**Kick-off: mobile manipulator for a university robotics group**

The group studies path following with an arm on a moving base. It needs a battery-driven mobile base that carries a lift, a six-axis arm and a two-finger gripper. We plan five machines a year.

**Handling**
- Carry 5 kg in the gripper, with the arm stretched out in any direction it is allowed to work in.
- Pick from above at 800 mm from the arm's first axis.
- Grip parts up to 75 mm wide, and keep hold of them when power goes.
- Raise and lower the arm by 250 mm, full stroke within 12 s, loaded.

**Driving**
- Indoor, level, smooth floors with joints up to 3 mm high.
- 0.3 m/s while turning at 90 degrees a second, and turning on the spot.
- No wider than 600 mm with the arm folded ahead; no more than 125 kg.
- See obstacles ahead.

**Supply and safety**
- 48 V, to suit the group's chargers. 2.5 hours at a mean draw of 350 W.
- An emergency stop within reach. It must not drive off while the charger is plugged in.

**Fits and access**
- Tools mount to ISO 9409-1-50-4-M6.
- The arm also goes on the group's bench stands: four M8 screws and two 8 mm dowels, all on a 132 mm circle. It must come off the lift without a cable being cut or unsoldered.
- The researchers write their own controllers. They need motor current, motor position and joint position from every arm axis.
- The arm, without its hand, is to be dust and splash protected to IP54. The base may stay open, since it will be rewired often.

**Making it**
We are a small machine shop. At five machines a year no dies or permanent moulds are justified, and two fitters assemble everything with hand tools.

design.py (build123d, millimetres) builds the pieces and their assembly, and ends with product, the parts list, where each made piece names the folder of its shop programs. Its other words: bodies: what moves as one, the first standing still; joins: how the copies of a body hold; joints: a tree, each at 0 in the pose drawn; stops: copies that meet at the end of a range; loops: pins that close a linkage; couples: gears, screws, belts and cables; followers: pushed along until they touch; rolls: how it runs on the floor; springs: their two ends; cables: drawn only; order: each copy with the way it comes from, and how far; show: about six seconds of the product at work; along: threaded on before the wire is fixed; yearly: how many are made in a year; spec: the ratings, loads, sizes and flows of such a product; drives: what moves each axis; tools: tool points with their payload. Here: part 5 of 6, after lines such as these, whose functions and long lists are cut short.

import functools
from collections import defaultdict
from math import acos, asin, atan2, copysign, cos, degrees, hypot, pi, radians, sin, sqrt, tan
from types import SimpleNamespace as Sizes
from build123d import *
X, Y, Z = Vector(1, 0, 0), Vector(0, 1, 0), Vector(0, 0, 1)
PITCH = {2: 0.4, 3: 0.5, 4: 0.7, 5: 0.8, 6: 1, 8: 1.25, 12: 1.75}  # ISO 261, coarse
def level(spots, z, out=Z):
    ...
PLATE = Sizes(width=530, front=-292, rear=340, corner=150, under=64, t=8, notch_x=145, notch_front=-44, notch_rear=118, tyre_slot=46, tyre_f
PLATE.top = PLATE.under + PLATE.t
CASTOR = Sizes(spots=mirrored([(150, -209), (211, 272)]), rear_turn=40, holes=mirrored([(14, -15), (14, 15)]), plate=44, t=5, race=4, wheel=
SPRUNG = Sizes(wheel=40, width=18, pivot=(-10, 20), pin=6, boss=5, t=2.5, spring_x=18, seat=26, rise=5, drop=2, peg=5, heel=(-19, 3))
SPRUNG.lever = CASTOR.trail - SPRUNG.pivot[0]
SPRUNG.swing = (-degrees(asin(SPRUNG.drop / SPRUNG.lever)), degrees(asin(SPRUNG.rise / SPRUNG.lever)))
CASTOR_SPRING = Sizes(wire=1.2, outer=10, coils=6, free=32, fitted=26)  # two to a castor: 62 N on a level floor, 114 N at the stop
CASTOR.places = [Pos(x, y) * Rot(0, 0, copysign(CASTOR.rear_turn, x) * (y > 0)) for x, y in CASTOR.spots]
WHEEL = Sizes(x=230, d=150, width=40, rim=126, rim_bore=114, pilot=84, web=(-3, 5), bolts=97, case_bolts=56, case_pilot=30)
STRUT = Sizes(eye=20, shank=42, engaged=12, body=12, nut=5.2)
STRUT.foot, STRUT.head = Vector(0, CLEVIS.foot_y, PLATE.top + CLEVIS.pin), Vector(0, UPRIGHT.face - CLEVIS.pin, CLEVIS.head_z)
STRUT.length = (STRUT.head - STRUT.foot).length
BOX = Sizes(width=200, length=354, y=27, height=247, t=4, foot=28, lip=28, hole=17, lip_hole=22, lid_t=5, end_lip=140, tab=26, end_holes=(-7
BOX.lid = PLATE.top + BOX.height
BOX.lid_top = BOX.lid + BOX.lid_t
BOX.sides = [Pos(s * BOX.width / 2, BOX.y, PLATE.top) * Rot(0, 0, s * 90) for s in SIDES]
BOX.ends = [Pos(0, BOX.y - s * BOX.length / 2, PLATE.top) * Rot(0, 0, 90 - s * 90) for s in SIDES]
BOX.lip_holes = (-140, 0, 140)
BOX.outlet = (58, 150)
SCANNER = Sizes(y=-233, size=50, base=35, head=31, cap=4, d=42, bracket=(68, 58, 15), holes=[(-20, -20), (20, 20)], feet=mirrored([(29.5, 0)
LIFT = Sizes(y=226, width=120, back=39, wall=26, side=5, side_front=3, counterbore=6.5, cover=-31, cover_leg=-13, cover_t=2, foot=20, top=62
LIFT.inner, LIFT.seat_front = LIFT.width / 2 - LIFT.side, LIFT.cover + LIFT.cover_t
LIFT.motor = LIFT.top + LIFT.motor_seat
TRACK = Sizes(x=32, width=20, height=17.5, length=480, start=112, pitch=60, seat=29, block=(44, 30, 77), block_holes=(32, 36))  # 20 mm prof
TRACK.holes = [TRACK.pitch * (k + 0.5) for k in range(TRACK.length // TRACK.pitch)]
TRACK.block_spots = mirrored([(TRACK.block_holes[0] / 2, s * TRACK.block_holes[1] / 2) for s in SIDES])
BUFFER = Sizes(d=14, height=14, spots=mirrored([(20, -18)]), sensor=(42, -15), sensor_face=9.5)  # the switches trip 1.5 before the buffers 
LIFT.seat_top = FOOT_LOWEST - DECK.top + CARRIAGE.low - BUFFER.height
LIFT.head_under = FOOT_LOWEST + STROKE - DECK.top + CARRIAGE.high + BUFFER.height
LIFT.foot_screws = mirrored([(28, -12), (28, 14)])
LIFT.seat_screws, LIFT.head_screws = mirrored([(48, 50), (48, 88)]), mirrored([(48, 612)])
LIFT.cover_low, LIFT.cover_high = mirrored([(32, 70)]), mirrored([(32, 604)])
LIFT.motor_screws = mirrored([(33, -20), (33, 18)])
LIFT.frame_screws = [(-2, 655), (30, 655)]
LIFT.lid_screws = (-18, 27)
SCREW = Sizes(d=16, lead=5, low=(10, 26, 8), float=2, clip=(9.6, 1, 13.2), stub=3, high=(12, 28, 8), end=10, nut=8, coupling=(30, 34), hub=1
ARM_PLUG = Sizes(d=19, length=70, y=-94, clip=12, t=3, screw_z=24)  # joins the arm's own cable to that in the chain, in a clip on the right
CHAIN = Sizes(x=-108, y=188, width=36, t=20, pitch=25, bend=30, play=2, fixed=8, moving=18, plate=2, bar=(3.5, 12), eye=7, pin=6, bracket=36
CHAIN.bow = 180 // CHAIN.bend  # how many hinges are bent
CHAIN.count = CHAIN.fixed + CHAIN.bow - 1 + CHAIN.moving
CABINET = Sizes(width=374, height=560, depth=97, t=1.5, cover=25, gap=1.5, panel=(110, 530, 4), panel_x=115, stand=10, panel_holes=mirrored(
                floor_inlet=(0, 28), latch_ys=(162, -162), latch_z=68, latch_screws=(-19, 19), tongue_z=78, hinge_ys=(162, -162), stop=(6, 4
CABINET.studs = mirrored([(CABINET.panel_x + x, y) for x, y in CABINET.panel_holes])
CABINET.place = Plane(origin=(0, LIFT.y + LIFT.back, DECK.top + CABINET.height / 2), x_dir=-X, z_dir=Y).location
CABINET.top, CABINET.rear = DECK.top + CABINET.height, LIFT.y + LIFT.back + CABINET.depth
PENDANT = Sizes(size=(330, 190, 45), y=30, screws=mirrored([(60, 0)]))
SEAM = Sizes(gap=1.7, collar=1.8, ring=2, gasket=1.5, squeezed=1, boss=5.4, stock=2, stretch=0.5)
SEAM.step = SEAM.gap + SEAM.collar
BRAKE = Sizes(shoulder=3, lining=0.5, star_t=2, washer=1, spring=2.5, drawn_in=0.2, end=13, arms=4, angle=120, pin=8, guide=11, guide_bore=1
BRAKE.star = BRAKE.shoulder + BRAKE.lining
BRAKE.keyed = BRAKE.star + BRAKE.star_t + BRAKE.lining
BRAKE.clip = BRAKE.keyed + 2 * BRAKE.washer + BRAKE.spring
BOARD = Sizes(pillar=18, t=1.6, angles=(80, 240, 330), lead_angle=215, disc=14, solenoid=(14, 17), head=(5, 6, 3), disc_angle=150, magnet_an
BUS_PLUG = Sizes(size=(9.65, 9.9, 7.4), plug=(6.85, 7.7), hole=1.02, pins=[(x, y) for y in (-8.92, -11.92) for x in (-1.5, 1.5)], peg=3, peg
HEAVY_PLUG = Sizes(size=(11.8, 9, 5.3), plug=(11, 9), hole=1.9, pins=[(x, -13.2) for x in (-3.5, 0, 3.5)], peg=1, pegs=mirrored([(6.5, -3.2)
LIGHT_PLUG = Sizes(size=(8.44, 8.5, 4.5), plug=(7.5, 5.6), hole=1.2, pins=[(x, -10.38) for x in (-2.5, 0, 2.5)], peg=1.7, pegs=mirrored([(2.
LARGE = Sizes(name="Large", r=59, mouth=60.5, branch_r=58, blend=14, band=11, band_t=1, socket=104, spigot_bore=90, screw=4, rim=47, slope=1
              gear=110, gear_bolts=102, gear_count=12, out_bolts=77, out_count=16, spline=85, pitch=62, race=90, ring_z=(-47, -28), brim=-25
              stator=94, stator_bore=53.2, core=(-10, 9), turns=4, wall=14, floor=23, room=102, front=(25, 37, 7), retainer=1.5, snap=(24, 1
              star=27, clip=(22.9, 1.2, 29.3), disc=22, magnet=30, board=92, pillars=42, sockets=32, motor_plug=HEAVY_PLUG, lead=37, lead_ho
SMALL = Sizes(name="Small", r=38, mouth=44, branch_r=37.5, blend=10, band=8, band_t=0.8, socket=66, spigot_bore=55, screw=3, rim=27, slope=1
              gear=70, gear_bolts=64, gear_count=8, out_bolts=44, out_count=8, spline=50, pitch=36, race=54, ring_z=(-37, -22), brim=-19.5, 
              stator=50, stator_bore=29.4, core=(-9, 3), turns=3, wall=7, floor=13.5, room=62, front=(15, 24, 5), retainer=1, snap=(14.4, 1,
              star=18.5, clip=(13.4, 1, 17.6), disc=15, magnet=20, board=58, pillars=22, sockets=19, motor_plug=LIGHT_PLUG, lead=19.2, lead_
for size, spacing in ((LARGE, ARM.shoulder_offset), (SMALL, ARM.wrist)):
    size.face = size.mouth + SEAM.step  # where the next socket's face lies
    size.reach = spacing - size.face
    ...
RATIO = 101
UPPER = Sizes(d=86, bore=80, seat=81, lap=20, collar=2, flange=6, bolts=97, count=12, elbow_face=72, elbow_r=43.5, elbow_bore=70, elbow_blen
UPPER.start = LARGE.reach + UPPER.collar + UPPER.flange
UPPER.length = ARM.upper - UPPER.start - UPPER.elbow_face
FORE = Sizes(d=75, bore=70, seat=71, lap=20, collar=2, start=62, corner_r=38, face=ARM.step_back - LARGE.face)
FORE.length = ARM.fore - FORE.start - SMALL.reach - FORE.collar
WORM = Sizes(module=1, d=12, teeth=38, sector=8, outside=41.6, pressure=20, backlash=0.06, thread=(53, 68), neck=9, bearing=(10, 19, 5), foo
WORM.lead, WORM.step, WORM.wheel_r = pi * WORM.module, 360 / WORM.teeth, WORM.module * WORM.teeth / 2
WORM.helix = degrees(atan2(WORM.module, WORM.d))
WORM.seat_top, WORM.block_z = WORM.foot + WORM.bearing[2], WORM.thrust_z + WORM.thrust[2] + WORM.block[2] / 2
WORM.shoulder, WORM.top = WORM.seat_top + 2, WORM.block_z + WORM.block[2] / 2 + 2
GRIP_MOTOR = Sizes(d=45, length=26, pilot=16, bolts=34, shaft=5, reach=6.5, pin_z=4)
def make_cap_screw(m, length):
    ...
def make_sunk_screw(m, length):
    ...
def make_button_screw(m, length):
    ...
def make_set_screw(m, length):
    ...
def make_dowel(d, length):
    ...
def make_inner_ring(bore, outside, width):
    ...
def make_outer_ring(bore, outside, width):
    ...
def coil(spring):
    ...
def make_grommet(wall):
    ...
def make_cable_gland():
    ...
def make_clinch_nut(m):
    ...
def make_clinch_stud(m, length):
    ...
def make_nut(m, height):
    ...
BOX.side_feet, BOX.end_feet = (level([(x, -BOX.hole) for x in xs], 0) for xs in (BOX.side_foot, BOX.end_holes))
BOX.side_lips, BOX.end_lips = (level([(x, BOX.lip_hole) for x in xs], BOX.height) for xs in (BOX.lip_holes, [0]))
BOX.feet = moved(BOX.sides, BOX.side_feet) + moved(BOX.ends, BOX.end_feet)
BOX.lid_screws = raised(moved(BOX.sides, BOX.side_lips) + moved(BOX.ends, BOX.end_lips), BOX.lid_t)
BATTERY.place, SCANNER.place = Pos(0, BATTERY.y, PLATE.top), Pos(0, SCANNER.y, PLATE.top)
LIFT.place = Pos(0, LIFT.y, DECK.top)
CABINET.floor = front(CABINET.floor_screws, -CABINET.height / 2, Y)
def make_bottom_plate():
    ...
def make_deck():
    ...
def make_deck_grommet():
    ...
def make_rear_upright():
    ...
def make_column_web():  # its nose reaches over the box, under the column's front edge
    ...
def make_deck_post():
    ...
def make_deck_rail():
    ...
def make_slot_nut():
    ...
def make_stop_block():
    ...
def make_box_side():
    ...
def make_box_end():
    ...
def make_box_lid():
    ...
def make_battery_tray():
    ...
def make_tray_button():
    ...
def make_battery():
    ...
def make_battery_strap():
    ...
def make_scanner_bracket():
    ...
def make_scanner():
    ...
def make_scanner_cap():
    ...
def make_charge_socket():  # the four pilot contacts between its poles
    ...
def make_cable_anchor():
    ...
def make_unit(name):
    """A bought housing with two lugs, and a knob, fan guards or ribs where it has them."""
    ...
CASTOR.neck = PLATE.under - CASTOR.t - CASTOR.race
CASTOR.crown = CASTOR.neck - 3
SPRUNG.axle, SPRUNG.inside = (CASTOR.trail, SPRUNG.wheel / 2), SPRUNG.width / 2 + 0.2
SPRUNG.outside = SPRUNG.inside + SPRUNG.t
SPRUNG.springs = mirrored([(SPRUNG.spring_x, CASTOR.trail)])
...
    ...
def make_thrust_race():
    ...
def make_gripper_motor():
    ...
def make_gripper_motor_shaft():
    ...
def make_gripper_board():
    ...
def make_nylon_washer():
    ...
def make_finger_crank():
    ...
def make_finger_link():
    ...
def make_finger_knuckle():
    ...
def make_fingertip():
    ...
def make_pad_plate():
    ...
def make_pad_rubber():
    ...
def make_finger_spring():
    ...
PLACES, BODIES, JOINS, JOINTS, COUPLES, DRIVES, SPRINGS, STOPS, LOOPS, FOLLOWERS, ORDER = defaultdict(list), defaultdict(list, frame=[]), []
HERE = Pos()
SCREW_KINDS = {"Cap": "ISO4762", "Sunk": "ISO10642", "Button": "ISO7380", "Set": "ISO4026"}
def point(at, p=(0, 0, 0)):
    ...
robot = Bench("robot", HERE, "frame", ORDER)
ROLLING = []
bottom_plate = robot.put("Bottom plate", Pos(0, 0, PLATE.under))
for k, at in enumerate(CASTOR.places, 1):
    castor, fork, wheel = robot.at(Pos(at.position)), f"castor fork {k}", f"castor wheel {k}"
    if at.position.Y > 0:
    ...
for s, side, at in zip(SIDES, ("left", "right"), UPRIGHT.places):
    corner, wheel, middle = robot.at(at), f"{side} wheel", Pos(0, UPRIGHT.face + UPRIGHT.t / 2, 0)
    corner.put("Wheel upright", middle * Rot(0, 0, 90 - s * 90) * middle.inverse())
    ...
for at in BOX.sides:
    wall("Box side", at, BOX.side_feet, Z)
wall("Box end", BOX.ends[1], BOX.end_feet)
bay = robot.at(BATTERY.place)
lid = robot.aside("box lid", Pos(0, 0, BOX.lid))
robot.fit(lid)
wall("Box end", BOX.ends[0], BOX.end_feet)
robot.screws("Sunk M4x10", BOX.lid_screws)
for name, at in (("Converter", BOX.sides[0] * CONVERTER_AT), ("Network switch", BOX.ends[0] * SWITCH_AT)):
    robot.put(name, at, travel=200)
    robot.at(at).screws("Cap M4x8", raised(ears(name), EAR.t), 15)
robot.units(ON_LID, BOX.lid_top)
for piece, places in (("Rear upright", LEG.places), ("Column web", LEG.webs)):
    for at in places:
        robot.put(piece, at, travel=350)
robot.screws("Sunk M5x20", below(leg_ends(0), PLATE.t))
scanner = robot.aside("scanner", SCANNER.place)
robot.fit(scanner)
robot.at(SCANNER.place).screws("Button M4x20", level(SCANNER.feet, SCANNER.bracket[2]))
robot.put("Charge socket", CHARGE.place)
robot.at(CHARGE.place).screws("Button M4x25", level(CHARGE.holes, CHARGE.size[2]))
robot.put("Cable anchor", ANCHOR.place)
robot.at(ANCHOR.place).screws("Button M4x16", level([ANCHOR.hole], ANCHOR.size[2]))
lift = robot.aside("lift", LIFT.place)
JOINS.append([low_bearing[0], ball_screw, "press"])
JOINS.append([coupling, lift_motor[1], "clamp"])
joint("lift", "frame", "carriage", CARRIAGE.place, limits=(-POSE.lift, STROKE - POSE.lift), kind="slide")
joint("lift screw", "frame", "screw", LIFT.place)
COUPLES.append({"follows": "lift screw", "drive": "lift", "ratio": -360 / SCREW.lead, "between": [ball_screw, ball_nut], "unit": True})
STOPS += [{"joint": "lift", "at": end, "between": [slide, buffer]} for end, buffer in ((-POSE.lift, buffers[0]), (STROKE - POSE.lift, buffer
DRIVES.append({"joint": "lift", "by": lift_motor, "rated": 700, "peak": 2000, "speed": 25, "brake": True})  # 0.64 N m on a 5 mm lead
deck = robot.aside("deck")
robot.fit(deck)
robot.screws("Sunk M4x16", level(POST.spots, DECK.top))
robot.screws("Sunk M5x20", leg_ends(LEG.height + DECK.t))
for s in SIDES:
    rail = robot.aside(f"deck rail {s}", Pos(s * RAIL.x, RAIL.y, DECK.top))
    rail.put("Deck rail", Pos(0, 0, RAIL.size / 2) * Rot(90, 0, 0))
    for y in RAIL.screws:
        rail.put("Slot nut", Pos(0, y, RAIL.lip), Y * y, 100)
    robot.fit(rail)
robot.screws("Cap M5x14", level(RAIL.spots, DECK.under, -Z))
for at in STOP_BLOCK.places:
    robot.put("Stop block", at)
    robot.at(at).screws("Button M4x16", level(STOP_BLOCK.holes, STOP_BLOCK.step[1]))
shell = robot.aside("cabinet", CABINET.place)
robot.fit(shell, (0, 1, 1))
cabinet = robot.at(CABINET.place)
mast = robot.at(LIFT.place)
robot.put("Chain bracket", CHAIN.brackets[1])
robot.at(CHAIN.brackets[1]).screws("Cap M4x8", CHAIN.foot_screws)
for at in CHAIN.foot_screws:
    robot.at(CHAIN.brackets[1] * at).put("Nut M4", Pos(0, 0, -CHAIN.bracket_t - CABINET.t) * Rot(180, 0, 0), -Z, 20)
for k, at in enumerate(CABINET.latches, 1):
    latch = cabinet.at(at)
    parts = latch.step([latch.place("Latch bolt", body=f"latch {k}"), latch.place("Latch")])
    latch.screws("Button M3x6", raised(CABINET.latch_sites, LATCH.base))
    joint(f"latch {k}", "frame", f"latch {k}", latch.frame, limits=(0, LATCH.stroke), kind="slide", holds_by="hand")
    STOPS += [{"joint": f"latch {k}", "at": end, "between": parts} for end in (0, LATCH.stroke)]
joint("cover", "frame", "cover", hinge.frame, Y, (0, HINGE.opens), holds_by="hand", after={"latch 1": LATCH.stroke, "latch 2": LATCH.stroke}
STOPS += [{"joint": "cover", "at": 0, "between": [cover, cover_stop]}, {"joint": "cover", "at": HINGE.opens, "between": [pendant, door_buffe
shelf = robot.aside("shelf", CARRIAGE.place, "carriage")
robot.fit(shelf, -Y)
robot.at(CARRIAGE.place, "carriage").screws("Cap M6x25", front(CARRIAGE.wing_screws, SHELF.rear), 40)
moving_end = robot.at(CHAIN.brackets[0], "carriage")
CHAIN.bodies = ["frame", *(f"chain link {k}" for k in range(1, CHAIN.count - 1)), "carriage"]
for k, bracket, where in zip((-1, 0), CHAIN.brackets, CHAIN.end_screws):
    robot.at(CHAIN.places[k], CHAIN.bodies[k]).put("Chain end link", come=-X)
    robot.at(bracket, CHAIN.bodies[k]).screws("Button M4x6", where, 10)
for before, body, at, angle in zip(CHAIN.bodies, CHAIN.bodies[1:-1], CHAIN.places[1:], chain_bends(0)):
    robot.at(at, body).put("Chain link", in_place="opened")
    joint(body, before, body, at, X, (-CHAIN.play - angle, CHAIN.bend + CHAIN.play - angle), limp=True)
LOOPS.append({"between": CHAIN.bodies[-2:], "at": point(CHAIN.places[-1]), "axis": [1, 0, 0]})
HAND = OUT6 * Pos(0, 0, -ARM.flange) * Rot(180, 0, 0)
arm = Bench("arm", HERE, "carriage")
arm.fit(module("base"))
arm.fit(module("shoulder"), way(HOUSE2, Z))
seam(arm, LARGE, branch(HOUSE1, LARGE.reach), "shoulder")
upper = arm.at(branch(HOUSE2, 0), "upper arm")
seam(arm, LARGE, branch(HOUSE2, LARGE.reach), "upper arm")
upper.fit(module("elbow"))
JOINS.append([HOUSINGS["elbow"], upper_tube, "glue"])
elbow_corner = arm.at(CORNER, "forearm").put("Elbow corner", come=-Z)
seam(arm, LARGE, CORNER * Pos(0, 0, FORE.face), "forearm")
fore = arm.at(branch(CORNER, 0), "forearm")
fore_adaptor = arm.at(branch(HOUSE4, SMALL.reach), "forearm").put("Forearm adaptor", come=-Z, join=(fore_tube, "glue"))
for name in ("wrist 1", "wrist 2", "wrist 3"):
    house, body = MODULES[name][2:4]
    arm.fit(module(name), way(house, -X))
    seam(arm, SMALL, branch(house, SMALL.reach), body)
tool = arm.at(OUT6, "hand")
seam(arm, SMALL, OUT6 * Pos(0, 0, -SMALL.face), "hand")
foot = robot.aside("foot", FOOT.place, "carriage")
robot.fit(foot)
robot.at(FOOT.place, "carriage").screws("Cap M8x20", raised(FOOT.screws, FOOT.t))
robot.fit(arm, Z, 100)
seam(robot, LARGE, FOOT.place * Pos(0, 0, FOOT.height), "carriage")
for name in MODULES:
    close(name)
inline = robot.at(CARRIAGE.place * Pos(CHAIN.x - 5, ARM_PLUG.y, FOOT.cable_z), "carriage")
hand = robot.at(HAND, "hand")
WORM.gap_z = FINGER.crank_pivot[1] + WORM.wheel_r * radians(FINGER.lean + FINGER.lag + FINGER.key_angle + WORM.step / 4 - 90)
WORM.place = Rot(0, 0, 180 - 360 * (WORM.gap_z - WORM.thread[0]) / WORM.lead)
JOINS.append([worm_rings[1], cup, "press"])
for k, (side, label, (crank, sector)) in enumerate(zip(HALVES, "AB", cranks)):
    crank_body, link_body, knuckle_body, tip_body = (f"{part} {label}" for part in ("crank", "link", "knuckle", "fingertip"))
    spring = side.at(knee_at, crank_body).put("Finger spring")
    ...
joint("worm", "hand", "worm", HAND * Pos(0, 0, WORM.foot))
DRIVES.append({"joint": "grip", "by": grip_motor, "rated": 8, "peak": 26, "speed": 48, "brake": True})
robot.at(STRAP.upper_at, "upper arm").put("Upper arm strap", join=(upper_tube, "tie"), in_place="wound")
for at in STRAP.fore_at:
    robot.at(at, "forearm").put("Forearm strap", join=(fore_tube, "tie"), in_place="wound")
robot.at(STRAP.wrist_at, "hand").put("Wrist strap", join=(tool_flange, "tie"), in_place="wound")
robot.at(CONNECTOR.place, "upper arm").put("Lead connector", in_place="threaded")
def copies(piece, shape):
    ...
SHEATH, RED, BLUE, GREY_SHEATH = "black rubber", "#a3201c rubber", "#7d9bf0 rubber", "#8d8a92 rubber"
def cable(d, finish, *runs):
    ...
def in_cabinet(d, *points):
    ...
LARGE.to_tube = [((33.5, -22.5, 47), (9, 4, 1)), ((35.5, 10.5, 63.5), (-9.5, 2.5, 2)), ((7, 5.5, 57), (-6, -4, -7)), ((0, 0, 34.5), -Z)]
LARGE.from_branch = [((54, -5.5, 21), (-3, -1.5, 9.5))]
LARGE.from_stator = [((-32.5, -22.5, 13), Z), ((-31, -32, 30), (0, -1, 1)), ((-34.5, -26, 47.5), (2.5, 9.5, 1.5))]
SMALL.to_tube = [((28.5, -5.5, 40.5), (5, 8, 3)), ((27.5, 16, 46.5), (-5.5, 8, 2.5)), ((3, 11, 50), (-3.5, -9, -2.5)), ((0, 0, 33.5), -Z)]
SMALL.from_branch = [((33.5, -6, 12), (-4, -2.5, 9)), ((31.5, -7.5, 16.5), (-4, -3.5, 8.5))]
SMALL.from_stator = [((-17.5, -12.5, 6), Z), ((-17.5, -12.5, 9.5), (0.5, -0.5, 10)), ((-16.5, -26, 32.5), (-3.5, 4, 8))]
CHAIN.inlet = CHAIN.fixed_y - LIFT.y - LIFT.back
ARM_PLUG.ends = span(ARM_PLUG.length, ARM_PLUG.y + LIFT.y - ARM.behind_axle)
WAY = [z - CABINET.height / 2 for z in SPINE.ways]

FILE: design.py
# ---- In the cabinet
for d, finish, *points in (
        (5, RED, (-110.5, -190, 50), (-119.5, -190, 50)), (5, RED, (-136, -155, 30), (-136, -116, 30)), (4, SHEATH, (-98, -155, 26), (-98, -116, 26)),  # through both contactors to the strip
        (5, RED, (-130, -76, 30), (-130, 78, 30)), (5, RED, (-100, -100, 41), (-100, -100, 68), (100, -135, 68), (100, -135, 48)),  # 48 V to arm regulator and lift drive
        (3, GREY_SHEATH, (-143.5, 6, 48), (-107.5, 6, 48)), (2.5, GREY_SHEATH, (-75, -45, 60), (-75, -155, 60)), (2.5, GREY_SHEATH, (-100, -45, 75), (-100, -70, 75), (-142, -130, 75), (-142, -155, 75)),  # stop button, coils
        (4, BLUE, (150, 75, 30), (150, 108, 30)), (3, RED, (80, 75, 22), (80, 108, 22)),  # the computer's network and 24 V
        (3, GREY_SHEATH, (60, WAY[4] + 3, 33), (-65, WAY[4] + 3, 33)), (3, GREY_SHEATH, (170, 120, 25), (181, 120, 25), (181, -150, 25), (150, -150, 25)),  # the bus to regulator and lift drive
        (3, GREY_SHEATH, (100, -150, 48), (100, -150, 76), (-90, -111, 76), (-90, -111, 41)),  # and on to the strip, for the wheel drives
        (2, RED, (177, 210, 34), (177, 190, 34), (170, 190, 34)), (2, SHEATH, (177, 210, 38), (177, 190, 38), (170, 190, 38)),  # the fan
        (3, RED, (-120, -86, 41), (-120, -86, 87), (90, 150, 87), (90, 150, 58)), (2.5, RED, (-94, -76, 24), (-94, -45, 24)),  # 24 V to safety controller and safety relay
        (3, RED, (-101, -76, 32), (-101, -45, 32)),  # the gripper's 24 V, to the safety relay
        (5, GREY_SHEATH, (-62.5, 30, 77), (20, 30, 77), (45, 120, 77), (110, 125, 77), (110, 125, 58))):  # on from its contacts, with the stop signal and the pendant's stop button
    cable(d, finish, in_cabinet(d, *points))

if __name__ == "__main__":
    assembly = Compound(children=[
        *copies("Bottom plate", make_bottom_plate()),  # Bottom plate
        *copies("Castor plate", make_castor_plate()),  # Castor plate
        *copies("Castor fork", make_castor_fork()),  # Castor fork
        *copies("Castor wheel", castor_wheel(CASTOR.wheel, CASTOR.width)),  # Castor wheel
        *copies("Sprung castor plate", make_castor_plate()),  # Sprung castor plate
        *copies("Sprung castor fork", make_sprung_castor_fork()),  # Sprung castor fork
        *copies("Sprung castor arm", make_sprung_castor_arm()),  # Sprung castor arm
        *copies("Sprung castor spring", coil(CASTOR_SPRING)),  # Sprung castor spring
        *copies("Sprung castor wheel", castor_wheel(SPRUNG.wheel, SPRUNG.width)),  # Sprung castor wheel
        *copies("Hub drive case", make_hub_drive_case()),  # Hub drive case
        *copies("Hub drive output", make_hub_drive_output()),  # Hub drive output
        *copies("Cable gland", make_cable_gland()),  # Cable gland
        *copies("Wheel rim", make_wheel_rim()),  # Wheel rim
        *copies("Tyre", make_tyre()),  # Tyre
        *copies("Side plate", make_side_plate()),  # Side plate
        *copies("Wheel upright", make_wheel_upright()),  # Wheel upright
        *copies("Strut clevis", make_strut_clevis()),  # Strut clevis
        *copies("Turnbuckle", make_turnbuckle()),  # Turnbuckle
        *copies("Nut M6", make_nut(6, STRUT.nut)),  # Nut M6
        *copies("Rod end", make_rod_end()),  # Rod end
        *copies("Box side", make_box_side()),  # Box side
        *copies("Box end", make_box_end()),  # Box end
        *copies("Box lid", make_box_lid()),  # Box lid
        *copies("Lid grommet", make_grommet(BOX.lid_t)),  # Lid grommet
        *copies("Deck post", make_deck_post()),  # Deck post
        *copies("Battery tray", make_battery_tray()),  # Battery tray
        *copies("Tray button", make_tray_button()),  # Tray button
        *copies("Clinch stud M5", make_clinch_stud(5, 12)),  # Clinch stud M5
        *copies("Nut M5", make_nut(5, 4.7)),  # Nut M5
        *copies("Battery", make_battery()),  # Battery
        *copies("Battery strap", make_battery_strap()),  # Battery strap
        *copies("Converter", make_unit("Converter")),  # Converter
        *copies("Network switch", make_unit("Network switch")),  # Network switch
        *copies("Servo drive", make_unit("Servo drive")),  # Servo drive
        *copies("Isolator", make_unit("Isolator")),  # Isolator
        *copies("Fuse block", make_unit("Fuse block")),  # Fuse block
        *copies("Terminal strip", make_unit("Terminal strip")),  # Terminal strip
        *copies("Charge relay", make_unit("Charge relay")),  # Charge relay
        *copies("Rear upright", make_rear_upright()),  # Rear upright
        *copies("Column web", make_column_web()),  # Column web
        *copies("Scanner bracket", make_scanner_bracket()),  # Scanner bracket
        *copies("Dowel 4x10", make_dowel(4, 10)),  # Dowel 4x10
        *copies("Scanner", make_scanner()),  # Scanner
        *copies("Scanner cap", make_scanner_cap()),  # Scanner cap
        *copies("Charge socket", make_charge_socket()),  # Charge socket
        *copies("Cable anchor", make_cable_anchor()),  # Cable anchor
        *copies("Column", make_column()),  # Column
        *copies("Column spine", make_column_spine()),  # Column spine
        *copies("Lift rail", make_lift_rail()),  # Lift rail
        *copies("Lower seat", make_lower_seat()),  # Lower seat
        *copies("Foot bearing inner ring", make_inner_ring(*SCREW.low)),  # Foot bearing inner ring
        *copies("Foot bearing outer ring", make_outer_ring(*SCREW.low)),  # Foot bearing outer ring
        *copies("Foot circlip", make_circlip(*SCREW.clip)),  # Foot circlip
        *copies("Buffer", make_buffer()),  # Buffer
        *copies("End switch", make_end_switch()),  # End switch
        *copies("Thin nut M8", make_nut(8, 4)),  # Thin nut M8
        *copies("Rail block", make_rail_block()),  # Rail block
        *copies("Ball screw", make_ball_screw()),  # Ball screw
        *copies("Ball nut", make_ball_nut()),  # Ball nut
        *copies("Nut seat", make_nut_seat()),  # Nut seat
        *copies("Carriage", make_carriage()),  # Carriage
        *copies("Upper seat", make_upper_seat()),  # Upper seat
        *copies("Head bearing inner ring", make_inner_ring(*SCREW.high)),  # Head bearing inner ring
        *copies("Head bearing outer ring", make_outer_ring(*SCREW.high)),  # Head bearing outer ring
        *copies("Lock nut", make_lock_nut()),  # Lock nut
        *copies("Motor seat", make_motor_seat()),  # Motor seat
        *copies("Coupling", make_coupling()),  # Coupling
        *copies("Lift motor", make_lift_motor()),  # Lift motor
        *copies("Lift motor shaft", make_lift_motor_shaft()),  # Lift motor shaft
        *copies("Frame side", make_frame_side()),  # Frame side
        *copies("Frame lid", make_frame_lid()),  # Frame lid
        *copies("Camera bracket", make_camera_bracket()),  # Camera bracket
        *copies("Depth camera", make_depth_camera()),  # Depth camera
        *copies("Column cover", make_column_cover()),  # Column cover
        *copies("Deck", make_deck()),  # Deck
        *copies("Deck grommet", make_deck_grommet()),  # Deck grommet
        *copies("Column foot", make_column_foot()),  # Column foot
        *copies("Deck rail", make_deck_rail()),  # Deck rail
        *copies("Slot nut", make_slot_nut()),  # Slot nut
        *copies("Stop block", make_stop_block()),  # Stop block
        *copies("Cabinet", make_cabinet()),  # Cabinet
        *copies("Panel standoff", make_panel_standoff()),  # Panel standoff
        *copies("Clinch nut M3", make_clinch_nut(3)),  # Clinch nut M3
        *copies("Grommet", make_grommet(CABINET.t)),  # Grommet
        *copies("Chain bracket", make_chain_bracket()),  # Chain bracket
        *copies("Nut M4", make_nut(4, 3.2)),  # Nut M4
        *copies("Mounting panel", make_mounting_panel()),  # Mounting panel
        *copies("Computer", make_unit("Computer")),  # Computer
        *copies("Safety controller", make_unit("Safety controller")),  # Safety controller
        *copies("Arm regulator", make_unit("Arm regulator")),  # Arm regulator
        *copies("Safety relay", make_unit("Safety relay")),  # Safety relay
        *copies("Contactor", make_unit("Contactor")),  # Contactor
        *copies("Stop plate", make_stop_plate()),  # Stop plate
        *copies("Stop button", make_stop_button()),  # Stop button
        *copies("Stop contacts", make_stop_contacts()),  # Stop contacts
        *copies("Cabinet cover", make_cabinet_cover()),  # Cabinet cover
        *copies("Fan", make_fan()),  # Fan
        *copies("Pendant", make_pendant()),  # Pendant
        *copies("Latch", make_latch()),  # Latch
        *copies("Latch bolt", make_latch_bolt()),  # Latch bolt
        *copies("Wall leaf", make_wall_leaf()),  # Wall leaf
        *copies("Cover leaf", make_cover_leaf()),  # Cover leaf
        *copies("Shelf", make_shelf()),  # Shelf
        *copies("Back plate", make_back_plate()),  # Back plate
        *copies("Gusset", make_gusset()),  # Gusset
        *copies("Dowel 8x16", make_dowel(8, 16)),  # Dowel 8x16
        *copies("Chain link", make_chain_link()),  # Chain link
        *copies("Chain end link", make_chain_end_link()),  # Chain end link
        *copies("Shoulder housing", make_shoulder_housing()),  # Shoulder housing
        *copies("Large stator", make_stator(LARGE)),  # Large stator
        *copies("Large motor shaft", make_large_motor_shaft()),  # Large motor shaft
        *copies("Large rear bearing inner ring", make_inner_ring(*LARGE.rear)),  # Large rear bearing inner ring
        *copies("Large rear bearing outer ring", make_outer_ring(*LARGE.rear)),  # Large rear bearing outer ring
        *copies("Large rotor", make_rotor(LARGE)),  # Large rotor
        *copies("Large front bearing inner ring", make_inner_ring(*LARGE.front)),  # Large front bearing inner ring
        *copies("Large front bearing outer ring", make_outer_ring(*LARGE.front)),  # Large front bearing outer ring
        *copies("Large front plate", make_large_front_plate()),  # Large front plate
        *copies("Large bearing retainer", make_large_bearing_retainer()),  # Large bearing retainer
        *copies("Large snap ring", make_circlip(*LARGE.snap)),  # Large snap ring
        *copies("Large shaft seal", make_shaft_seal(*LARGE.seal)),  # Large shaft seal
        *copies("Large inner seal", make_shaft_seal(*LARGE.inner_seal)),  # Large inner seal
        *copies("Large flexspline", make_flexspline(LARGE)),  # Large flexspline
        *copies("Large output bearing", make_output_bearing(LARGE)),  # Large output bearing
        *copies("Large circular spline", make_circular_spline(LARGE)),  # Large circular spline
        *copies("Large wave generator", make_wave_generator(LARGE)),  # Large wave generator
        *copies("Large output flange", make_large_output_flange()),  # Large output flange
        *copies("Large cable tube", make_large_cable_tube()),  # Large cable tube
        *copies("Large slide ring", make_large_slide_ring()),  # Large slide ring
        *copies("Brake spring", make_brake_spring()),  # Brake spring
        *copies("Brake pin", make_brake_pin()),  # Brake pin
        *copies("Pin guide", make_pin_guide()),  # Pin guide
        *copies("Large star wheel", make_large_star_wheel()),  # Large star wheel
        *copies("Large brake lining", make_brake_lining(LARGE)),  # Large brake lining
        *copies("Large brake washer", make_large_brake_washer()),  # Large brake washer
        *copies("Large wave spring", make_wave_spring(LARGE)),  # Large wave spring
        *copies("Large circlip", make_circlip(*LARGE.clip)),  # Large circlip
        *copies("Large wave washer", make_wave_washer(LARGE)),  # Large wave washer
        *copies("Large code disc", make_code_disc(LARGE)),  # Large code disc
        *copies("Board pillar", make_board_pillar()),  # Board pillar
        *copies("Large drive board", make_large_drive_board()),  # Large drive board
        *copies("Encoder head", make_encoder_head()),  # Encoder head
        *copies("Absolute head", make_absolute_head()),  # Absolute head
        *copies("Supply socket", make_socket(BUS_PLUG)),  # Supply socket
        *copies("Motor socket", make_socket(HEAVY_PLUG)),  # Motor socket
        *copies("Small motor socket", make_socket(LIGHT_PLUG)),  # Small motor socket
        *copies("Brake solenoid", make_brake_solenoid()),  # Brake solenoid
        *copies("Large tube bush", make_large_tube_bush()),  # Large tube bush
        *copies("Large tube bearing inner ring", make_inner_ring(*LARGE.steady)),  # Large tube bearing inner ring
        *copies("Large tube bearing outer ring", make_outer_ring(*LARGE.steady)),  # Large tube bearing outer ring
        *copies("Large magnet ring", make_magnet_ring(LARGE)),  # Large magnet ring
        *copies("Large gasket", make_large_gasket()),  # Large gasket
        *copies("Large cap", make_large_cap()),  # Large cap
        *copies("Large seam band", make_seam_band(LARGE)),  # Large seam band
        *copies("Tube adaptor", make_tube_adaptor()),  # Tube adaptor
        *copies("Tube flange", make_tube_flange()),  # Tube flange
        *copies("Upper tube", make_upper_tube()),  # Upper tube
        *copies("Dowel 4x8", make_dowel(4, 8)),  # Dowel 4x8
        *copies("Elbow housing", make_elbow_housing()),  # Elbow housing
        *copies("Elbow corner", make_elbow_corner()),  # Elbow corner
        *copies("Forearm tube", make_forearm_tube()),  # Forearm tube
        *copies("Forearm adaptor", make_forearm_adaptor()),  # Forearm adaptor
        *copies("Wrist housing", make_wrist_housing()),  # Wrist housing
        *copies("Small stator", make_stator(SMALL)),  # Small stator
        *copies("Small motor shaft", make_small_motor_shaft()),  # Small motor shaft
        *copies("Small rear bearing inner ring", make_inner_ring(*SMALL.rear)),  # Small rear bearing inner ring
        *copies("Small rear bearing outer ring", make_outer_ring(*SMALL.rear)),  # Small rear bearing outer ring
        *copies("Small rotor", make_rotor(SMALL)),  # Small rotor
        *copies("Small front bearing inner ring", make_inner_ring(*SMALL.front)),  # Small front bearing inner ring
        *copies("Small front bearing outer ring", make_outer_ring(*SMALL.front)),  # Small front bearing outer ring
        *copies("Small front plate", make_small_front_plate()),  # Small front plate
        *copies("Small bearing retainer", make_small_bearing_retainer()),  # Small bearing retainer
        *copies("Small snap ring", make_circlip(*SMALL.snap)),  # Small snap ring
        *copies("Small shaft seal", make_shaft_seal(*SMALL.seal)),  # Small shaft seal
        *copies("Small inner seal", make_shaft_seal(*SMALL.inner_seal)),  # Small inner seal
        *copies("Small flexspline", make_flexspline(SMALL)),  # Small flexspline
        *copies("Small output bearing", make_output_bearing(SMALL)),  # Small output bearing
        *copies("Small circular spline", make_circular_spline(SMALL)),  # Small circular spline
        *copies("Small wave generator", make_wave_generator(SMALL)),  # Small wave generator
        *copies("Small output flange", make_small_output_flange()),  # Small output flange
        *copies("Small cable tube", make_small_cable_tube()),  # Small cable tube
        *copies("Small slide ring", make_small_slide_ring()),  # Small slide ring
        *copies("Small star wheel", make_small_star_wheel()),  # Small star wheel
        *copies("Small brake lining", make_brake_lining(SMALL)),  # Small brake lining
        *copies("Small brake washer", make_small_brake_washer()),  # Small brake washer
        *copies("Small wave spring", make_wave_spring(SMALL)),  # Small wave spring
        *copies("Small circlip", make_circlip(*SMALL.clip)),  # Small circlip
        *copies("Small wave washer", make_wave_washer(SMALL)),  # Small wave washer
        *copies("Small code disc", make_code_disc(SMALL)),  # Small code disc
        *copies("Small drive board", make_small_drive_board()),  # Small drive board
        *copies("Small tube bush", make_small_tube_bush()),  # Small tube bush
        *copies("Small tube bearing inner ring", make_inner_ring(*SMALL.steady)),  # Small tube bearing inner ring
        *copies("Small tube bearing outer ring", make_outer_ring(*SMALL.steady)),  # Small tube bearing outer ring
        *copies("Small magnet ring", make_magnet_ring(SMALL)),  # Small magnet ring
        *copies("Small gasket", make_small_gasket()),  # Small gasket
        *copies("Small cap", make_small_cap()),  # Small cap
        *copies("Small seam band", make_seam_band(SMALL)),  # Small seam band
        *copies("Tool flange", make_tool_flange()),  # Tool flange
        *copies("Tool converter", make_tool_converter()),  # Tool converter
        *copies("Tool socket", make_tool_socket()),  # Tool socket
        *copies("Arm foot", make_arm_foot()),  # Arm foot
        *copies("Foot grommet", make_foot_grommet()),  # Foot grommet
        *copies("Arm connector", make_arm_connector()),  # Arm connector
        *copies("Connector clip", make_connector_clip()),  # Connector clip
        *copies("Gripper coupling", make_gripper_coupling()),  # Gripper coupling
        *copies("Dowel 6x10", make_dowel(6, 10)),  # Dowel 6x10
        *copies("Nylon washer", make_nylon_washer()),  # Nylon washer
        *copies("Gripper board", make_gripper_board()),  # Gripper board
        *copies("Gripper cup", make_gripper_cup()),  # Gripper cup
        *copies("Lead gland", make_lead_gland()),  # Lead gland
        *copies("Gripper motor", make_gripper_motor()),  # Gripper motor
        *copies("Gripper motor shaft", make_gripper_motor_shaft()),  # Gripper motor shaft
        *copies("Gripper cheek", make_gripper_cheek()),  # Gripper cheek
        *copies("Shaft block", make_shaft_block()),  # Shaft block
        *copies("Worm", make_worm()),  # Worm
        *copies("Worm bearing inner ring", make_inner_ring(*WORM.bearing)),  # Worm bearing inner ring
        *copies("Worm bearing outer ring", make_outer_ring(*WORM.bearing)),  # Worm bearing outer ring
        *copies("Thrust shaft race", make_thrust_race()),  # Thrust shaft race
        *copies("Thrust seat race", make_thrust_race()),  # Thrust seat race
        *copies("Dowel 2x8", make_dowel(2, 8)),  # Dowel 2x8
        *copies("Finger crank", make_finger_crank()),  # Finger crank
        *copies("Worm sector", make_worm_sector()),  # Worm sector
        *copies("Dowel 3x16", make_dowel(3, 16)),  # Dowel 3x16
        *copies("Dowel 5x28", make_dowel(5, 28)),  # Dowel 5x28
        *copies("Finger spring", make_finger_spring()),  # Finger spring
        *copies("Finger link", make_finger_link()),  # Finger link
        *copies("Dowel 4x26", make_dowel(4, 26)),  # Dowel 4x26
        *copies("Finger knuckle", make_finger_knuckle()),  # Finger knuckle
        *copies("Fingertip", make_fingertip()),  # Fingertip
        *copies("Pad plate", make_pad_plate()),  # Pad plate
        *copies("Pad rubber", make_pad_rubber()),  # Pad rubber
        *copies("Upper arm strap", make_strap(UPPER.d)),  # Upper arm strap
        *copies("Forearm strap", make_strap(FORE.d)),  # Forearm strap
        *copies("Wrist strap", make_wrist_strap()),  # Wrist strap
        *copies("Lead connector", make_lead_connector()),  # Lead connector
        *copies("Button screw M3x5", make_button_screw(3, 5)),  # Button screw M3x5
        *copies("Button screw M3x6", make_button_screw(3, 6)),  # Button screw M3x6
        *copies("Button screw M4x12", make_button_screw(4, 12)),  # Button screw M4x12
        *copies("Button screw M4x16", make_button_screw(4, 16)),  # Button screw M4x16
        *copies("Button screw M4x20", make_button_screw(4, 20)),  # Button screw M4x20
        *copies("Button screw M4x25", make_button_screw(4, 25)),  # Button screw M4x25
        *copies("Button screw M4x6", make_button_screw(4, 6)),  # Button screw M4x6
        *copies("Button screw M4x8", make_button_screw(4, 8)),  # Button screw M4x8
        *copies("Button screw M5x10", make_button_screw(5, 10)),  # Button screw M5x10
        *copies("Button screw M5x12", make_button_screw(5, 12)),  # Button screw M5x12
        *copies("Button screw M5x20", make_button_screw(5, 20)),  # Button screw M5x20
        *copies("Cap screw M3x10", make_cap_screw(3, 10)),  # Cap screw M3x10
        *copies("Cap screw M3x12", make_cap_screw(3, 12)),  # Cap screw M3x12
        *copies("Cap screw M3x16", make_cap_screw(3, 16)),  # Cap screw M3x16
        *copies("Cap screw M3x30", make_cap_screw(3, 30)),  # Cap screw M3x30
        *copies("Cap screw M3x40", make_cap_screw(3, 40)),  # Cap screw M3x40
        *copies("Cap screw M3x8", make_cap_screw(3, 8)),  # Cap screw M3x8
        *copies("Cap screw M4x10", make_cap_screw(4, 10)),  # Cap screw M4x10
        *copies("Cap screw M4x12", make_cap_screw(4, 12)),  # Cap screw M4x12
        *copies("Cap screw M4x16", make_cap_screw(4, 16)),  # Cap screw M4x16
        *copies("Cap screw M4x40", make_cap_screw(4, 40)),  # Cap screw M4x40
        *copies("Cap screw M4x8", make_cap_screw(4, 8)),  # Cap screw M4x8
        *copies("Cap screw M5x10", make_cap_screw(5, 10)),  # Cap screw M5x10
        *copies("Cap screw M5x12", make_cap_screw(5, 12)),  # Cap screw M5x12
        *copies("Cap screw M5x14", make_cap_screw(5, 14)),  # Cap screw M5x14
        *copies("Cap screw M5x16", make_cap_screw(5, 16)),  # Cap screw M5x16
        *copies("Cap screw M5x20", make_cap_screw(5, 20)),  # Cap screw M5x20
        *copies("Cap screw M5x50", make_cap_screw(5, 50)),  # Cap screw M5x50
        *copies("Cap screw M6x16", make_cap_screw(6, 16)),  # Cap screw M6x16
        *copies("Cap screw M6x20", make_cap_screw(6, 20)),  # Cap screw M6x20
        *copies("Cap screw M6x25", make_cap_screw(6, 25)),  # Cap screw M6x25
        *copies("Cap screw M6x70", make_cap_screw(6, 70)),  # Cap screw M6x70
        *copies("Cap screw M8x20", make_cap_screw(8, 20)),  # Cap screw M8x20
        *copies("Cap screw M8x40", make_cap_screw(8, 40)),  # Cap screw M8x40
        *copies("Set screw M3x3", make_set_screw(3, 3)),  # Set screw M3x3
        *copies("Sunk screw M3x10", make_sunk_screw(3, 10)),  # Sunk screw M3x10
        *copies("Sunk screw M3x20", make_sunk_screw(3, 20)),  # Sunk screw M3x20
        *copies("Sunk screw M3x8", make_sunk_screw(3, 8)),  # Sunk screw M3x8
        *copies("Sunk screw M4x10", make_sunk_screw(4, 10)),  # Sunk screw M4x10
        *copies("Sunk screw M4x12", make_sunk_screw(4, 12)),  # Sunk screw M4x12
        *copies("Sunk screw M4x16", make_sunk_screw(4, 16)),  # Sunk screw M4x16
        *copies("Sunk screw M5x12", make_sunk_screw(5, 12)),  # Sunk screw M5x12
        *copies("Sunk screw M5x20", make_sunk_screw(5, 20)),  # Sunk screw M5x20
        *copies("Sunk screw M5x25", make_sunk_screw(5, 25)),  # Sunk screw M5x25
        *copies("Sunk screw M6x12", make_sunk_screw(6, 12)),  # Sunk screw M6x12
    ])

# ================================================================ Pieces
AL, AL_SHEET, BRIGHT, MATT, GREY, BLACK, WHITE = "aluminium 6061-T6", "aluminium 5052-H32", "aluminium", "#cfccd6 aluminium", "#85828c paint", "#1c1c20 aluminium", "#f0edf3 paint"
MADE = {
    **dict.fromkeys(["Column", "Column spine", "Rear upright", "Column web", "Deck post", "Tray button", "Scanner bracket", "Wheel upright", "Side plate", "Strut clevis", "Lower seat", "Upper seat",
                     "Motor seat", "Frame side", "Frame lid", "Nut seat", "Carriage", "Shelf", "Back plate", "Gusset", "Mounting panel", "Large front plate", "Small front plate",
                     "Pad plate"], (AL, MATT)),
    **dict.fromkeys(["Arm foot", "Tube adaptor", "Tube flange", "Upper tube", "Forearm tube", "Forearm adaptor", "Tool flange", "Large output flange", "Small output flange", "Large tube bush", "Small tube bush"], (AL, BRIGHT)),
    **dict.fromkeys(["Box side", "Box end", "Column cover", "Chain bracket", "Camera bracket", "Stop plate"], (AL_SHEET, BRIGHT)),
    **dict.fromkeys(["Bottom plate", "Deck", "Box lid"], ("mild steel S235", "#cfccd6 paint")),  # a heavy chassis under a light cabinet keeps the centre of gravity low
    "Deck rail": ("aluminium 6063-T6", MATT),
    **dict.fromkeys(["Shoulder housing", "Elbow housing", "Wrist housing", "Elbow corner"], ("aluminium A356", GREY)),
    **dict.fromkeys(["Wheel rim", "Column foot", "Gripper coupling", "Gripper cup", "Gripper cheek"], (AL, BLACK)),
    **dict.fromkeys(["Finger crank", "Finger link", "Finger knuckle", "Fingertip"], ("aluminium 7075-T6", BLACK)),
    **dict.fromkeys(["Cabinet", "Cabinet cover"], (AL_SHEET, WHITE)),
    **dict.fromkeys(["Battery tray", "Battery strap"], ("galvanised steel DX51D", "zinc steel")),
    **dict.fromkeys(["Large cap", "Small cap"], ("PA12", "#f5870f paint")),
    **dict.fromkeys(["Large gasket", "Small gasket"], ("foam", "black rubber")),
    **dict.fromkeys(["Large motor shaft", "Small motor shaft", "Brake pin", "Pin guide", "Worm"], ("alloy steel 42CrMo4", "steel")),
    **dict.fromkeys(["Large brake washer", "Small brake washer", "Large bearing retainer", "Small bearing retainer", "Large cable tube", "Small cable tube"], ("stainless steel 304", "stainless steel")),
    **dict.fromkeys(["Brake spring", "Large star wheel", "Small star wheel"], ("spring steel", "steel")),
    **dict.fromkeys(["Large drive board", "Small drive board", "Gripper board"], ("FR4", "green plastic")),
    "Stop block": ("acetal (POM)", "white plastic"), "Shaft block": ("phosphor bronze", "bronze"), "Worm sector": ("phosphor bronze", "bronze"), "Pad rubber": ("silicone", "#b9b7c2 rubber"),
}


def thread(where, d, depth, male=False, pitch=None):
    return [{"male": male, "d": d, "pitch": pitch or PITCH[d], "from": point(at), "to": point(at, (0, 0, -depth))} for at in where]


def bought(name, finish, grams, material="steel", threads=()):
    return {"bought": name, "finish": finish, "grams": grams, "material": material, **({"threads": list(threads)} if threads else {})}


def unit(name, **parts):
    """The parts of one bought unit."""
    return {piece.replace("_", " "): bought(name, *rest) for piece, rest in parts.items()}


TOP = [HERE]
# Every screw and nut is set with a medium thread locker.
BOUGHT = {
    **{piece: {"bought": f"{SCREW_KINDS[piece.split()[0]]} {piece.split()[2]}", "finish": "zinc steel"} for piece in PLACES if " screw M" in piece},
    **{piece: {"bought": f"ISO2338 {piece.split()[1]}"} for piece in PLACES if piece.startswith("Dowel")},
    **{f"{piece} {ring} ring": {"bought": f"BEARING {number}"} for ring in ("inner", "outer")
       for piece, number in (("Foot bearing", 6000), ("Head bearing", 6001), ("Large front bearing", 6805), ("Small front bearing", 6802), ("Small rear bearing", 6803), ("Worm bearing", 6800))},
    **unit("ball bearing 6806-2RS 30 x 42 x 7", Large_rear_bearing_inner_ring=("steel", 10), Large_rear_bearing_outer_ring=("steel", 16)),
    "Nut M4": {"bought": "ISO4032 M4"}, "Nut M5": {"bought": "ISO4032 M5"}, "Nut M6": {"bought": "ISO4032 M6"}, "Thin nut M8": {"bought": "ISO4035 M8x1"}, "Clinch nut M3": {"bought": "CLINCH M3"}, "Clinch stud M5": {"bought": "STUD M5x12"},
    "Cable gland": {"bought": "GLAND M16", "finish": "black plastic"}, "Nylon washer": {"bought": "NYLON M3"},
    "Panel standoff": bought(f"blind self-clinching standoff M4 x {CABINET.stand}", WHITE, 2.3, threads=thread(level([(0, 0)], CABINET.stand), 4, STANDOFF.thread)),
    **unit("swivel castor, 50 mm wheel, 60 kg", Castor_plate=("zinc steel", 90, "steel", thread(level(CASTOR.holes, PLATE.under), 5, CASTOR.t)), Castor_fork=("zinc steel", 80), Castor_wheel=("dark grey plastic", 45, "PA6")),
    **unit(f"spring-loaded swivel castor, {SPRUNG.wheel} mm wheel, {SPRUNG.rise + SPRUNG.drop} mm of travel from 40 to 115 N, 60 kg on its stop",
           Sprung_castor_plate=("zinc steel", 90, "steel", thread(level(CASTOR.holes, PLATE.under), 5, CASTOR.t)), Sprung_castor_fork=("zinc steel", 85), Sprung_castor_arm=("zinc steel", 45),
           Sprung_castor_spring=("steel", 2, "spring steel"), Sprung_castor_wheel=("dark grey plastic", 25, "PA6")),
    **unit("hub servo gearmotor 48 V 200 W with 30:1 planetary gearbox, brake, encoder and sealed output bearings",
           Hub_drive_case=("black paint", 2300, "steel", thread(WHEEL.case_screws, 6, 14) + thread(HUB.gland, 16, 10, pitch=1.5)), Hub_drive_output=("steel", 750, "steel", thread(WHEEL.rim_screws, 5, HUB.flange_t))),
    "Tyre": bought("polyurethane tyre 150 x 40", "black rubber", 260, "polyurethane"),
    "Turnbuckle": bought("turnbuckle body M6, right and left", "zinc steel", 45, threads=thread(STRUT.ends, 6, 20)),
    "Rod end": bought("rod end M6 with long shank", "blackened steel", 35, threads=thread(level([(0, 0)], STRUT.shank + STRUT.engaged), 6, STRUT.engaged + 8, True)),
    "Battery": bought("LiFePO4 battery 48 V 20 Ah 50 A with protection board and thermistor", "#1d2a45 plastic", 10500, "ABS"),
    "Servo drive": bought("servo drive 48 V 10 A 30 A peak with brake output and safe torque off", "black paint", 380, "aluminium"),
    "Isolator": bought("battery isolator switch 48 V 100 A", "#c0281e plastic", 130, "PA6"),
    "Fuse block": bought("fuse block 58 V, 40 A main fuse, branch fuses and negative bar", "black plastic", 140, "PA6"),
    "Terminal strip": bought("terminal strip 12 way 40 A with fused ways", "light grey plastic", 90, "PA6"),
    "Converter": bought("DC converter 48 V to 24 V 350 W with two fans", "aluminium", 700, "aluminium"),
    "Network switch": bought("Ethernet switch 5 port 24 V 3 W", "white plastic", 150, "ABS"),
    "Computer": bought("fanless computer 24 V 45 W with inertial sensor", "dark grey paint", 1700, "aluminium"),
    "Safety controller": bought("arm safety and I/O controller 24 V with RS-485 joint bus", "aluminium", 700, "aluminium"),
    "Arm regulator": bought("regulator 48 V 12.5 A with current limit and brake chopper", "aluminium", 1300, "aluminium"),
    "Safety relay": bought("two-channel safety relay 24 V with instant and 1.5 s off-delayed contacts, 6 A", "yellow plastic", 250, "PA6"),
    "Contactor": bought("DC contactor 48 V 50 A, coil 24 V", "dark grey plastic", 380, "PA6"),
    **unit("laser scanner 270 degrees, Ethernet, 24 V 4 W", Scanner=("black plastic", 120, "PC", thread(level(SCANNER.holes, 0, -Z), 3, 7)), Scanner_cap=("#f7a81b plastic", 10, "PC")),
    "Depth camera": bought("depth camera with a view of 87 x 58 degrees, USB 3, 3 W", "aluminium", 75, "aluminium", thread(CAMERA.taps, 3, 4)),
    "Charge socket": bought("charge connector with two poles of 50 A and four pilot contacts", "white plastic", 50, "PC"),
    "Charge relay": bought("force-guided relay module 24 V with four break contacts and two make contacts", "yellow plastic", 70, "PA6"),
    "Cable anchor": bought("screw-down cable tie anchor", "white plastic", 8, "PA6"),
    "Slot nut": bought("slot nut 8, M5", "zinc steel", 7, threads=thread(level([(0, 0)], 5), 5, 5)),
    "Lead gland": bought("cable gland M8 x 1 that clamps a 4 mm lead", "black plastic", 2, "PA6", thread(TOP, 8, 6, True, 1)),
    "Lead connector": bought("M12 in-line plug and socket, four poles, 4 A, moulded on the cable", "#a9a8a0 plastic", 20, "PA6"),
    "Deck grommet": bought("cable grommet 6 for 6 mm plate", "black rubber", 0.3, "rubber EPDM"),
    "Lid grommet": bought(f"grommet 24 for {BOX.lid_t} mm plate", "black rubber", 4, "rubber EPDM"), "Grommet": bought("grommet 24 for 1.5 mm sheet", "black rubber", 3, "rubber EPDM"),
    **unit("profile rail guide 20, 480 long, with two blocks", Lift_rail=("steel", 1060), Rail_block=("steel", 300, "steel", thread(TRACK.block_sites, 5, 7))),
    **unit("ball screw 16 x 5 with flange nut and machined ends", Ball_screw=("steel", 820, "steel", thread(level([(0, 0)], LIFT.top + SCREW.nut + 1), 12, SCREW.nut + 1, True, 1)), Ball_nut=("steel", 190)),
    "Foot circlip": {**bought(f"circlip DIN 471 {SCREW.low[0]} x {SCREW.clip[1]}", "blackened steel", 0.4, "spring steel"), "flexible": True},
    "Lock nut": bought("self-locking bearing nut M12 x 1", "blackened steel", 14, threads=thread(level([(0, 0)], SCREW.nut), 12, SCREW.nut, pitch=1)),
    "Coupling": bought("clamp coupling 10 to 14, 5 N m", "aluminium", 55, "aluminium"),
    **unit("servo motor 48 V 200 W 0.64 N m with brake and absolute encoder", Lift_motor=("black paint", 1300), Lift_motor_shaft=("steel", 115)),
    "Buffer": bought("rubber buffer 14 x 14 with M4 stud", "black rubber", 5, "rubber NR", thread(TOP, 4, 7, True)),
    "End switch": bought("inductive proximity switch M8 x 1, 24 V, 6 mm range on all metals", "brass", 12, "brass", thread(level([(0, 0)], BUFFER.sensor_face), 8, BUFFER.sensor_face + 17, True, 1)),
    **unit("cable chain 36 x 20, pitch 25, radius 48, of snap-together links; end links with brass inserts", Chain_link=("black plastic", 9, "PA6"), Chain_end_link=("black plastic", 12, "PA6", thread(CHAIN.taps, 4, CHAIN.bar[0]))),
    **unit("spring bolt latch", Latch=("white plastic", 18, "PA6"), Latch_bolt=("white plastic", 7, "PA6")),
    **unit(f"corner hinge {HINGE.length} mm with a stop at {HINGE.opens} degrees", Wall_leaf=("zinc steel", 50), Cover_leaf=("zinc steel", 28)),
    **unit("emergency stop button 22 mm, two break contacts", Stop_button=("#b3161c plastic", 30, "PA6", thread(TOP, 22, 16, True, 1)), Stop_contacts=("black plastic", 45, "PA6", thread(TOP, 22, 16, pitch=1))),
    "Fan": bought("fan 60 mm 24 V 2 W", "black plastic", 45, "PBT-GF30", thread(level(FAN.screws, 0, -Z), 4, FAN.t)),
    "Pendant": bought("touch-screen teach pendant 24 V with stop button, in its holder", "#56647c plastic", 1500, "ABS", thread(level(PENDANT.screws, 0, -Z), 4, 9)),
    **{f"{j.name} {piece}": part for j, size, series, grams in ((LARGE, 25, 6703, (620, 130, 430, 130, 560, 190)), (SMALL, 14, 6700, (190, 45, 135, 35, 105, 40))) for piece, part in {
        **unit(f"strain wave reducer size {size}, {RATIO}:1, hat type with crossed roller bearing", output_bearing=("steel", grams[0]), flexspline=("steel", grams[1]),
               circular_spline=("steel", grams[2], "steel", thread(out_sites(j, j.output), j.screw, 3 * j.screw + 1)), wave_generator=("steel", grams[3])),
        **unit(f"frameless brushless motor {j.stator} mm, 48 V, 18 slots, 16 poles, {j.motor} N m rated, {j.amps} A peak", stator=("copper", grams[4]), rotor=("steel", grams[5])),
        **{piece: bought("shaft seal {} x {} x {}".format(*seal), "black rubber", 2, "rubber NBR") for piece, seal in (("shaft seal", j.seal), ("inner seal", j.inner_seal))},
        "wave washer": {**bought(f"wave spring washer for a {j.rear[1]} mm bearing seat, {j.rear[0] * 2} N", "steel", j.seats[0] / 20, "spring steel"), "flexible": True},
        "wave spring": {**bought(f"nested wave spring for a {j.seats[0]} mm shaft, {j.spring_free} free, {j.clamp} N at {BRAKE.spring}", "steel", j.clamp / 80, "spring steel"), "flexible": True},
        "circlip": {**bought(f"circlip DIN 471 {j.seats[0]} x {j.clip[1]}", "blackened steel", j.seats[0] / 15, "spring steel"), "flexible": True},
        "snap ring": {**bought(f"flat snap ring SW {j.front[0]} for shafts", "blackened steel", j.front[0] / 25, "spring steel"), "flexible": True},
        **unit("ball bearing {}-2RS {} x {} x {}".format(series, *j.steady), tube_bearing_inner_ring=("steel", j.steady[0] / 12), tube_bearing_outer_ring=("steel", j.steady[1] / 11)),
        "slide ring": bought(f"greased felt ring {2 * j.r - 0.4:g} x {j.socket + 0.6:g} x {SEAM.ring}", "black fabric", j.r / 40, "fabric"),
        "brake lining": bought(f"friction lining washer {j.seats[0]} x {j.collar:.0f} x {BRAKE.lining}, friction 0.35", "#4a3a2c plastic", j.seats[0] / 60, "phenolic laminate"),
        "code disc": bought(f"optical encoder disc {2 * j.disc:g} mm with index mark and hub", "chrome", round(j.disc ** 2 / 120, 1), "aluminium"),
        "magnet ring": bought(f"absolute encoder magnet ring {j.magnet} mm with hub", "dark grey plastic", j.magnet / 3, "aluminium", thread(magnet_screw(j), 3, (j.magnet - j.tube[0]) / 2)),
        "seam band": bought(f"flat sealing band for a seat of {2 * j.seat_r:g} x {j.band}", "#77747e rubber", j.band / 2.5, "rubber NBR")}.items()},
    "Encoder head": bought("reflective optical encoder head 3.3 V with A, B and index outputs", "black plastic", 0.3, "PBT-GF30"),
    "Absolute head": bought("magnetic absolute encoder head 3.3 V for a two-track ring, BiSS clock and data", "black plastic", 0.3, "PBT-GF30"),
    "Supply socket": bought("Micro-Fit+ right-angle socket with latching crimp plug, 2 x 2 poles, 13 A", "black plastic", 2, "PA6"),
    "Motor socket": bought("MR30 right-angle socket with keyed plug, three poles, 15 A, 30 A peak", "yellow plastic", 3, "PA6"),
    "Small motor socket": bought("Nano-Fit right-angle socket with latching crimp plug, three poles, 8 A", "black plastic", 1, "PA6"),
    "Arm connector": bought("M17 in-line plug and socket, keyed, two poles of 20 A and two for the bus", "chrome", 70, "brass"),
    "Connector clip": bought(f"screw-down snap clip for {ARM_PLUG.d} mm", "black plastic", 6, "PA6"),
    "Tool converter": bought("potted DC converter 48 V to 24 V 15 W, 1 x 1 inch", "black paint", 16, "aluminium"),
    "Foot grommet": bought("slit grommet 8 x 6.5 that grips a 5 mm cable", "black rubber", 0.6, "rubber EPDM"),
    "Brake solenoid": bought(f"tubular push solenoid 14 x 17, 48 V, 6 mm plunger: 3.2 N over {BRAKE.stroke} mm on a 40 W pulse of 50 ms, held at 0.6 W", "zinc steel", 15),
    "Board pillar": bought(f"hexagon pillar M3 x {BOARD.pillar}, male and female", "brass", 3, "brass", thread(TOP, 3, 5, True) + thread(level([(0, 0)], BOARD.pillar), 3, 7)),
    "Tool socket": bought("M8 eight-pin tool socket with cap", "chrome", 8, "brass", thread(TOP, 8, 12, True, 1)),
    **unit("flat brushless servo motor 45 mm, 24 V 30 W, with 9:1 planetary gear and Hall sensors: 0.5 N m at 310 rpm, 1.6 N m at 3 A", Gripper_motor=("steel", 115, "steel", thread(GRIP_MOTOR.taps, 3, 5)), Gripper_motor_shaft=("steel", 3)),
    **unit("thrust ball bearing F6-12M, 6 x 12 x 4.5", Thrust_shaft_race=("steel", 1.1), Thrust_seat_race=("steel", 1.1)),
    "Finger spring": bought("torsion spring 0.8 x 6.6, 5.4 coils, wound up 60 degrees to 44 N mm", "steel", 0.5, "spring steel"),
    "Upper arm strap": bought("hook-and-loop strap 14 x 330", "black fabric", 4, "fabric"), "Forearm strap": bought("hook-and-loop strap 14 x 290", "black fabric", 4, "fabric"),
    "Wrist strap": bought("hook-and-loop strap 14 x 270", "black fabric", 4, "fabric"),
}


def show(moves):
    pose, bow = defaultdict(float), slice(CHAIN.fixed - 2, CHAIN.fixed + CHAIN.bow + 2)
    for ends, seconds in moves:
        start, stages = pose.copy(), max(round(abs(ends.get("lift", pose["lift"]) - pose["lift"]) / (2 * CHAIN.pitch)), 1)
        for k in range(1, stages + 1):
            pose.update({name: start[name] + (end - start[name]) * k / stages for name, end in ends.items()})
            hinges = [(body, angle - drawn) for body, angle, drawn in zip(CHAIN.bodies[1:], chain_bends(pose["lift"]), chain_bends(0))]
            yield {"move": {**pose, **dict(hinges[bow])}, "seconds": seconds / stages, "steady": stages > 1}


product = {
    "name": "Mobile manipulator with lift and six-axis cobot arm",
    "yearly": 5,
    "pieces": {**{piece: {"folder": piece.lower().replace(" ", "_"), "material": material, "finish": finish} for piece, (material, finish) in MADE.items()}, **BOUGHT},
    "bodies": dict(BODIES),
    "joins": JOINS,
    "joints": JOINTS,
    "stops": STOPS,
    "loops": LOOPS,
    "couples": COUPLES,
    "followers": FOLLOWERS,
    "springs": SPRINGS,
    # With 5 kg at full reach to the side and the lift up, 96 N m are left before the far wheels unload: the shoulder's peak takes 38, a slope of 1:12 takes 45, a brake stop up to 76, in which the shoulder's board must cut its motor.
    # The tyres carry 510 to 940 N together. The safety controller holds the tool to 1 m/s (10 N m of tipping at full reach, where 180 degrees a second would give 107),
    # the base joint to 35 N m of acceleration, which the parked tyres hold, and travel to 0.5 m/s2 (the base rears at 1.6). The arm reaches out on level floors only.
    "drives": DRIVES,
    "tools": [{"on": "Gripper cup-1", "at": point(HAND, (0, 0, 140)), "payload_kg": 5}],
    "rolls": {"along": [0, -1, 0], "wheels": ROLLING},
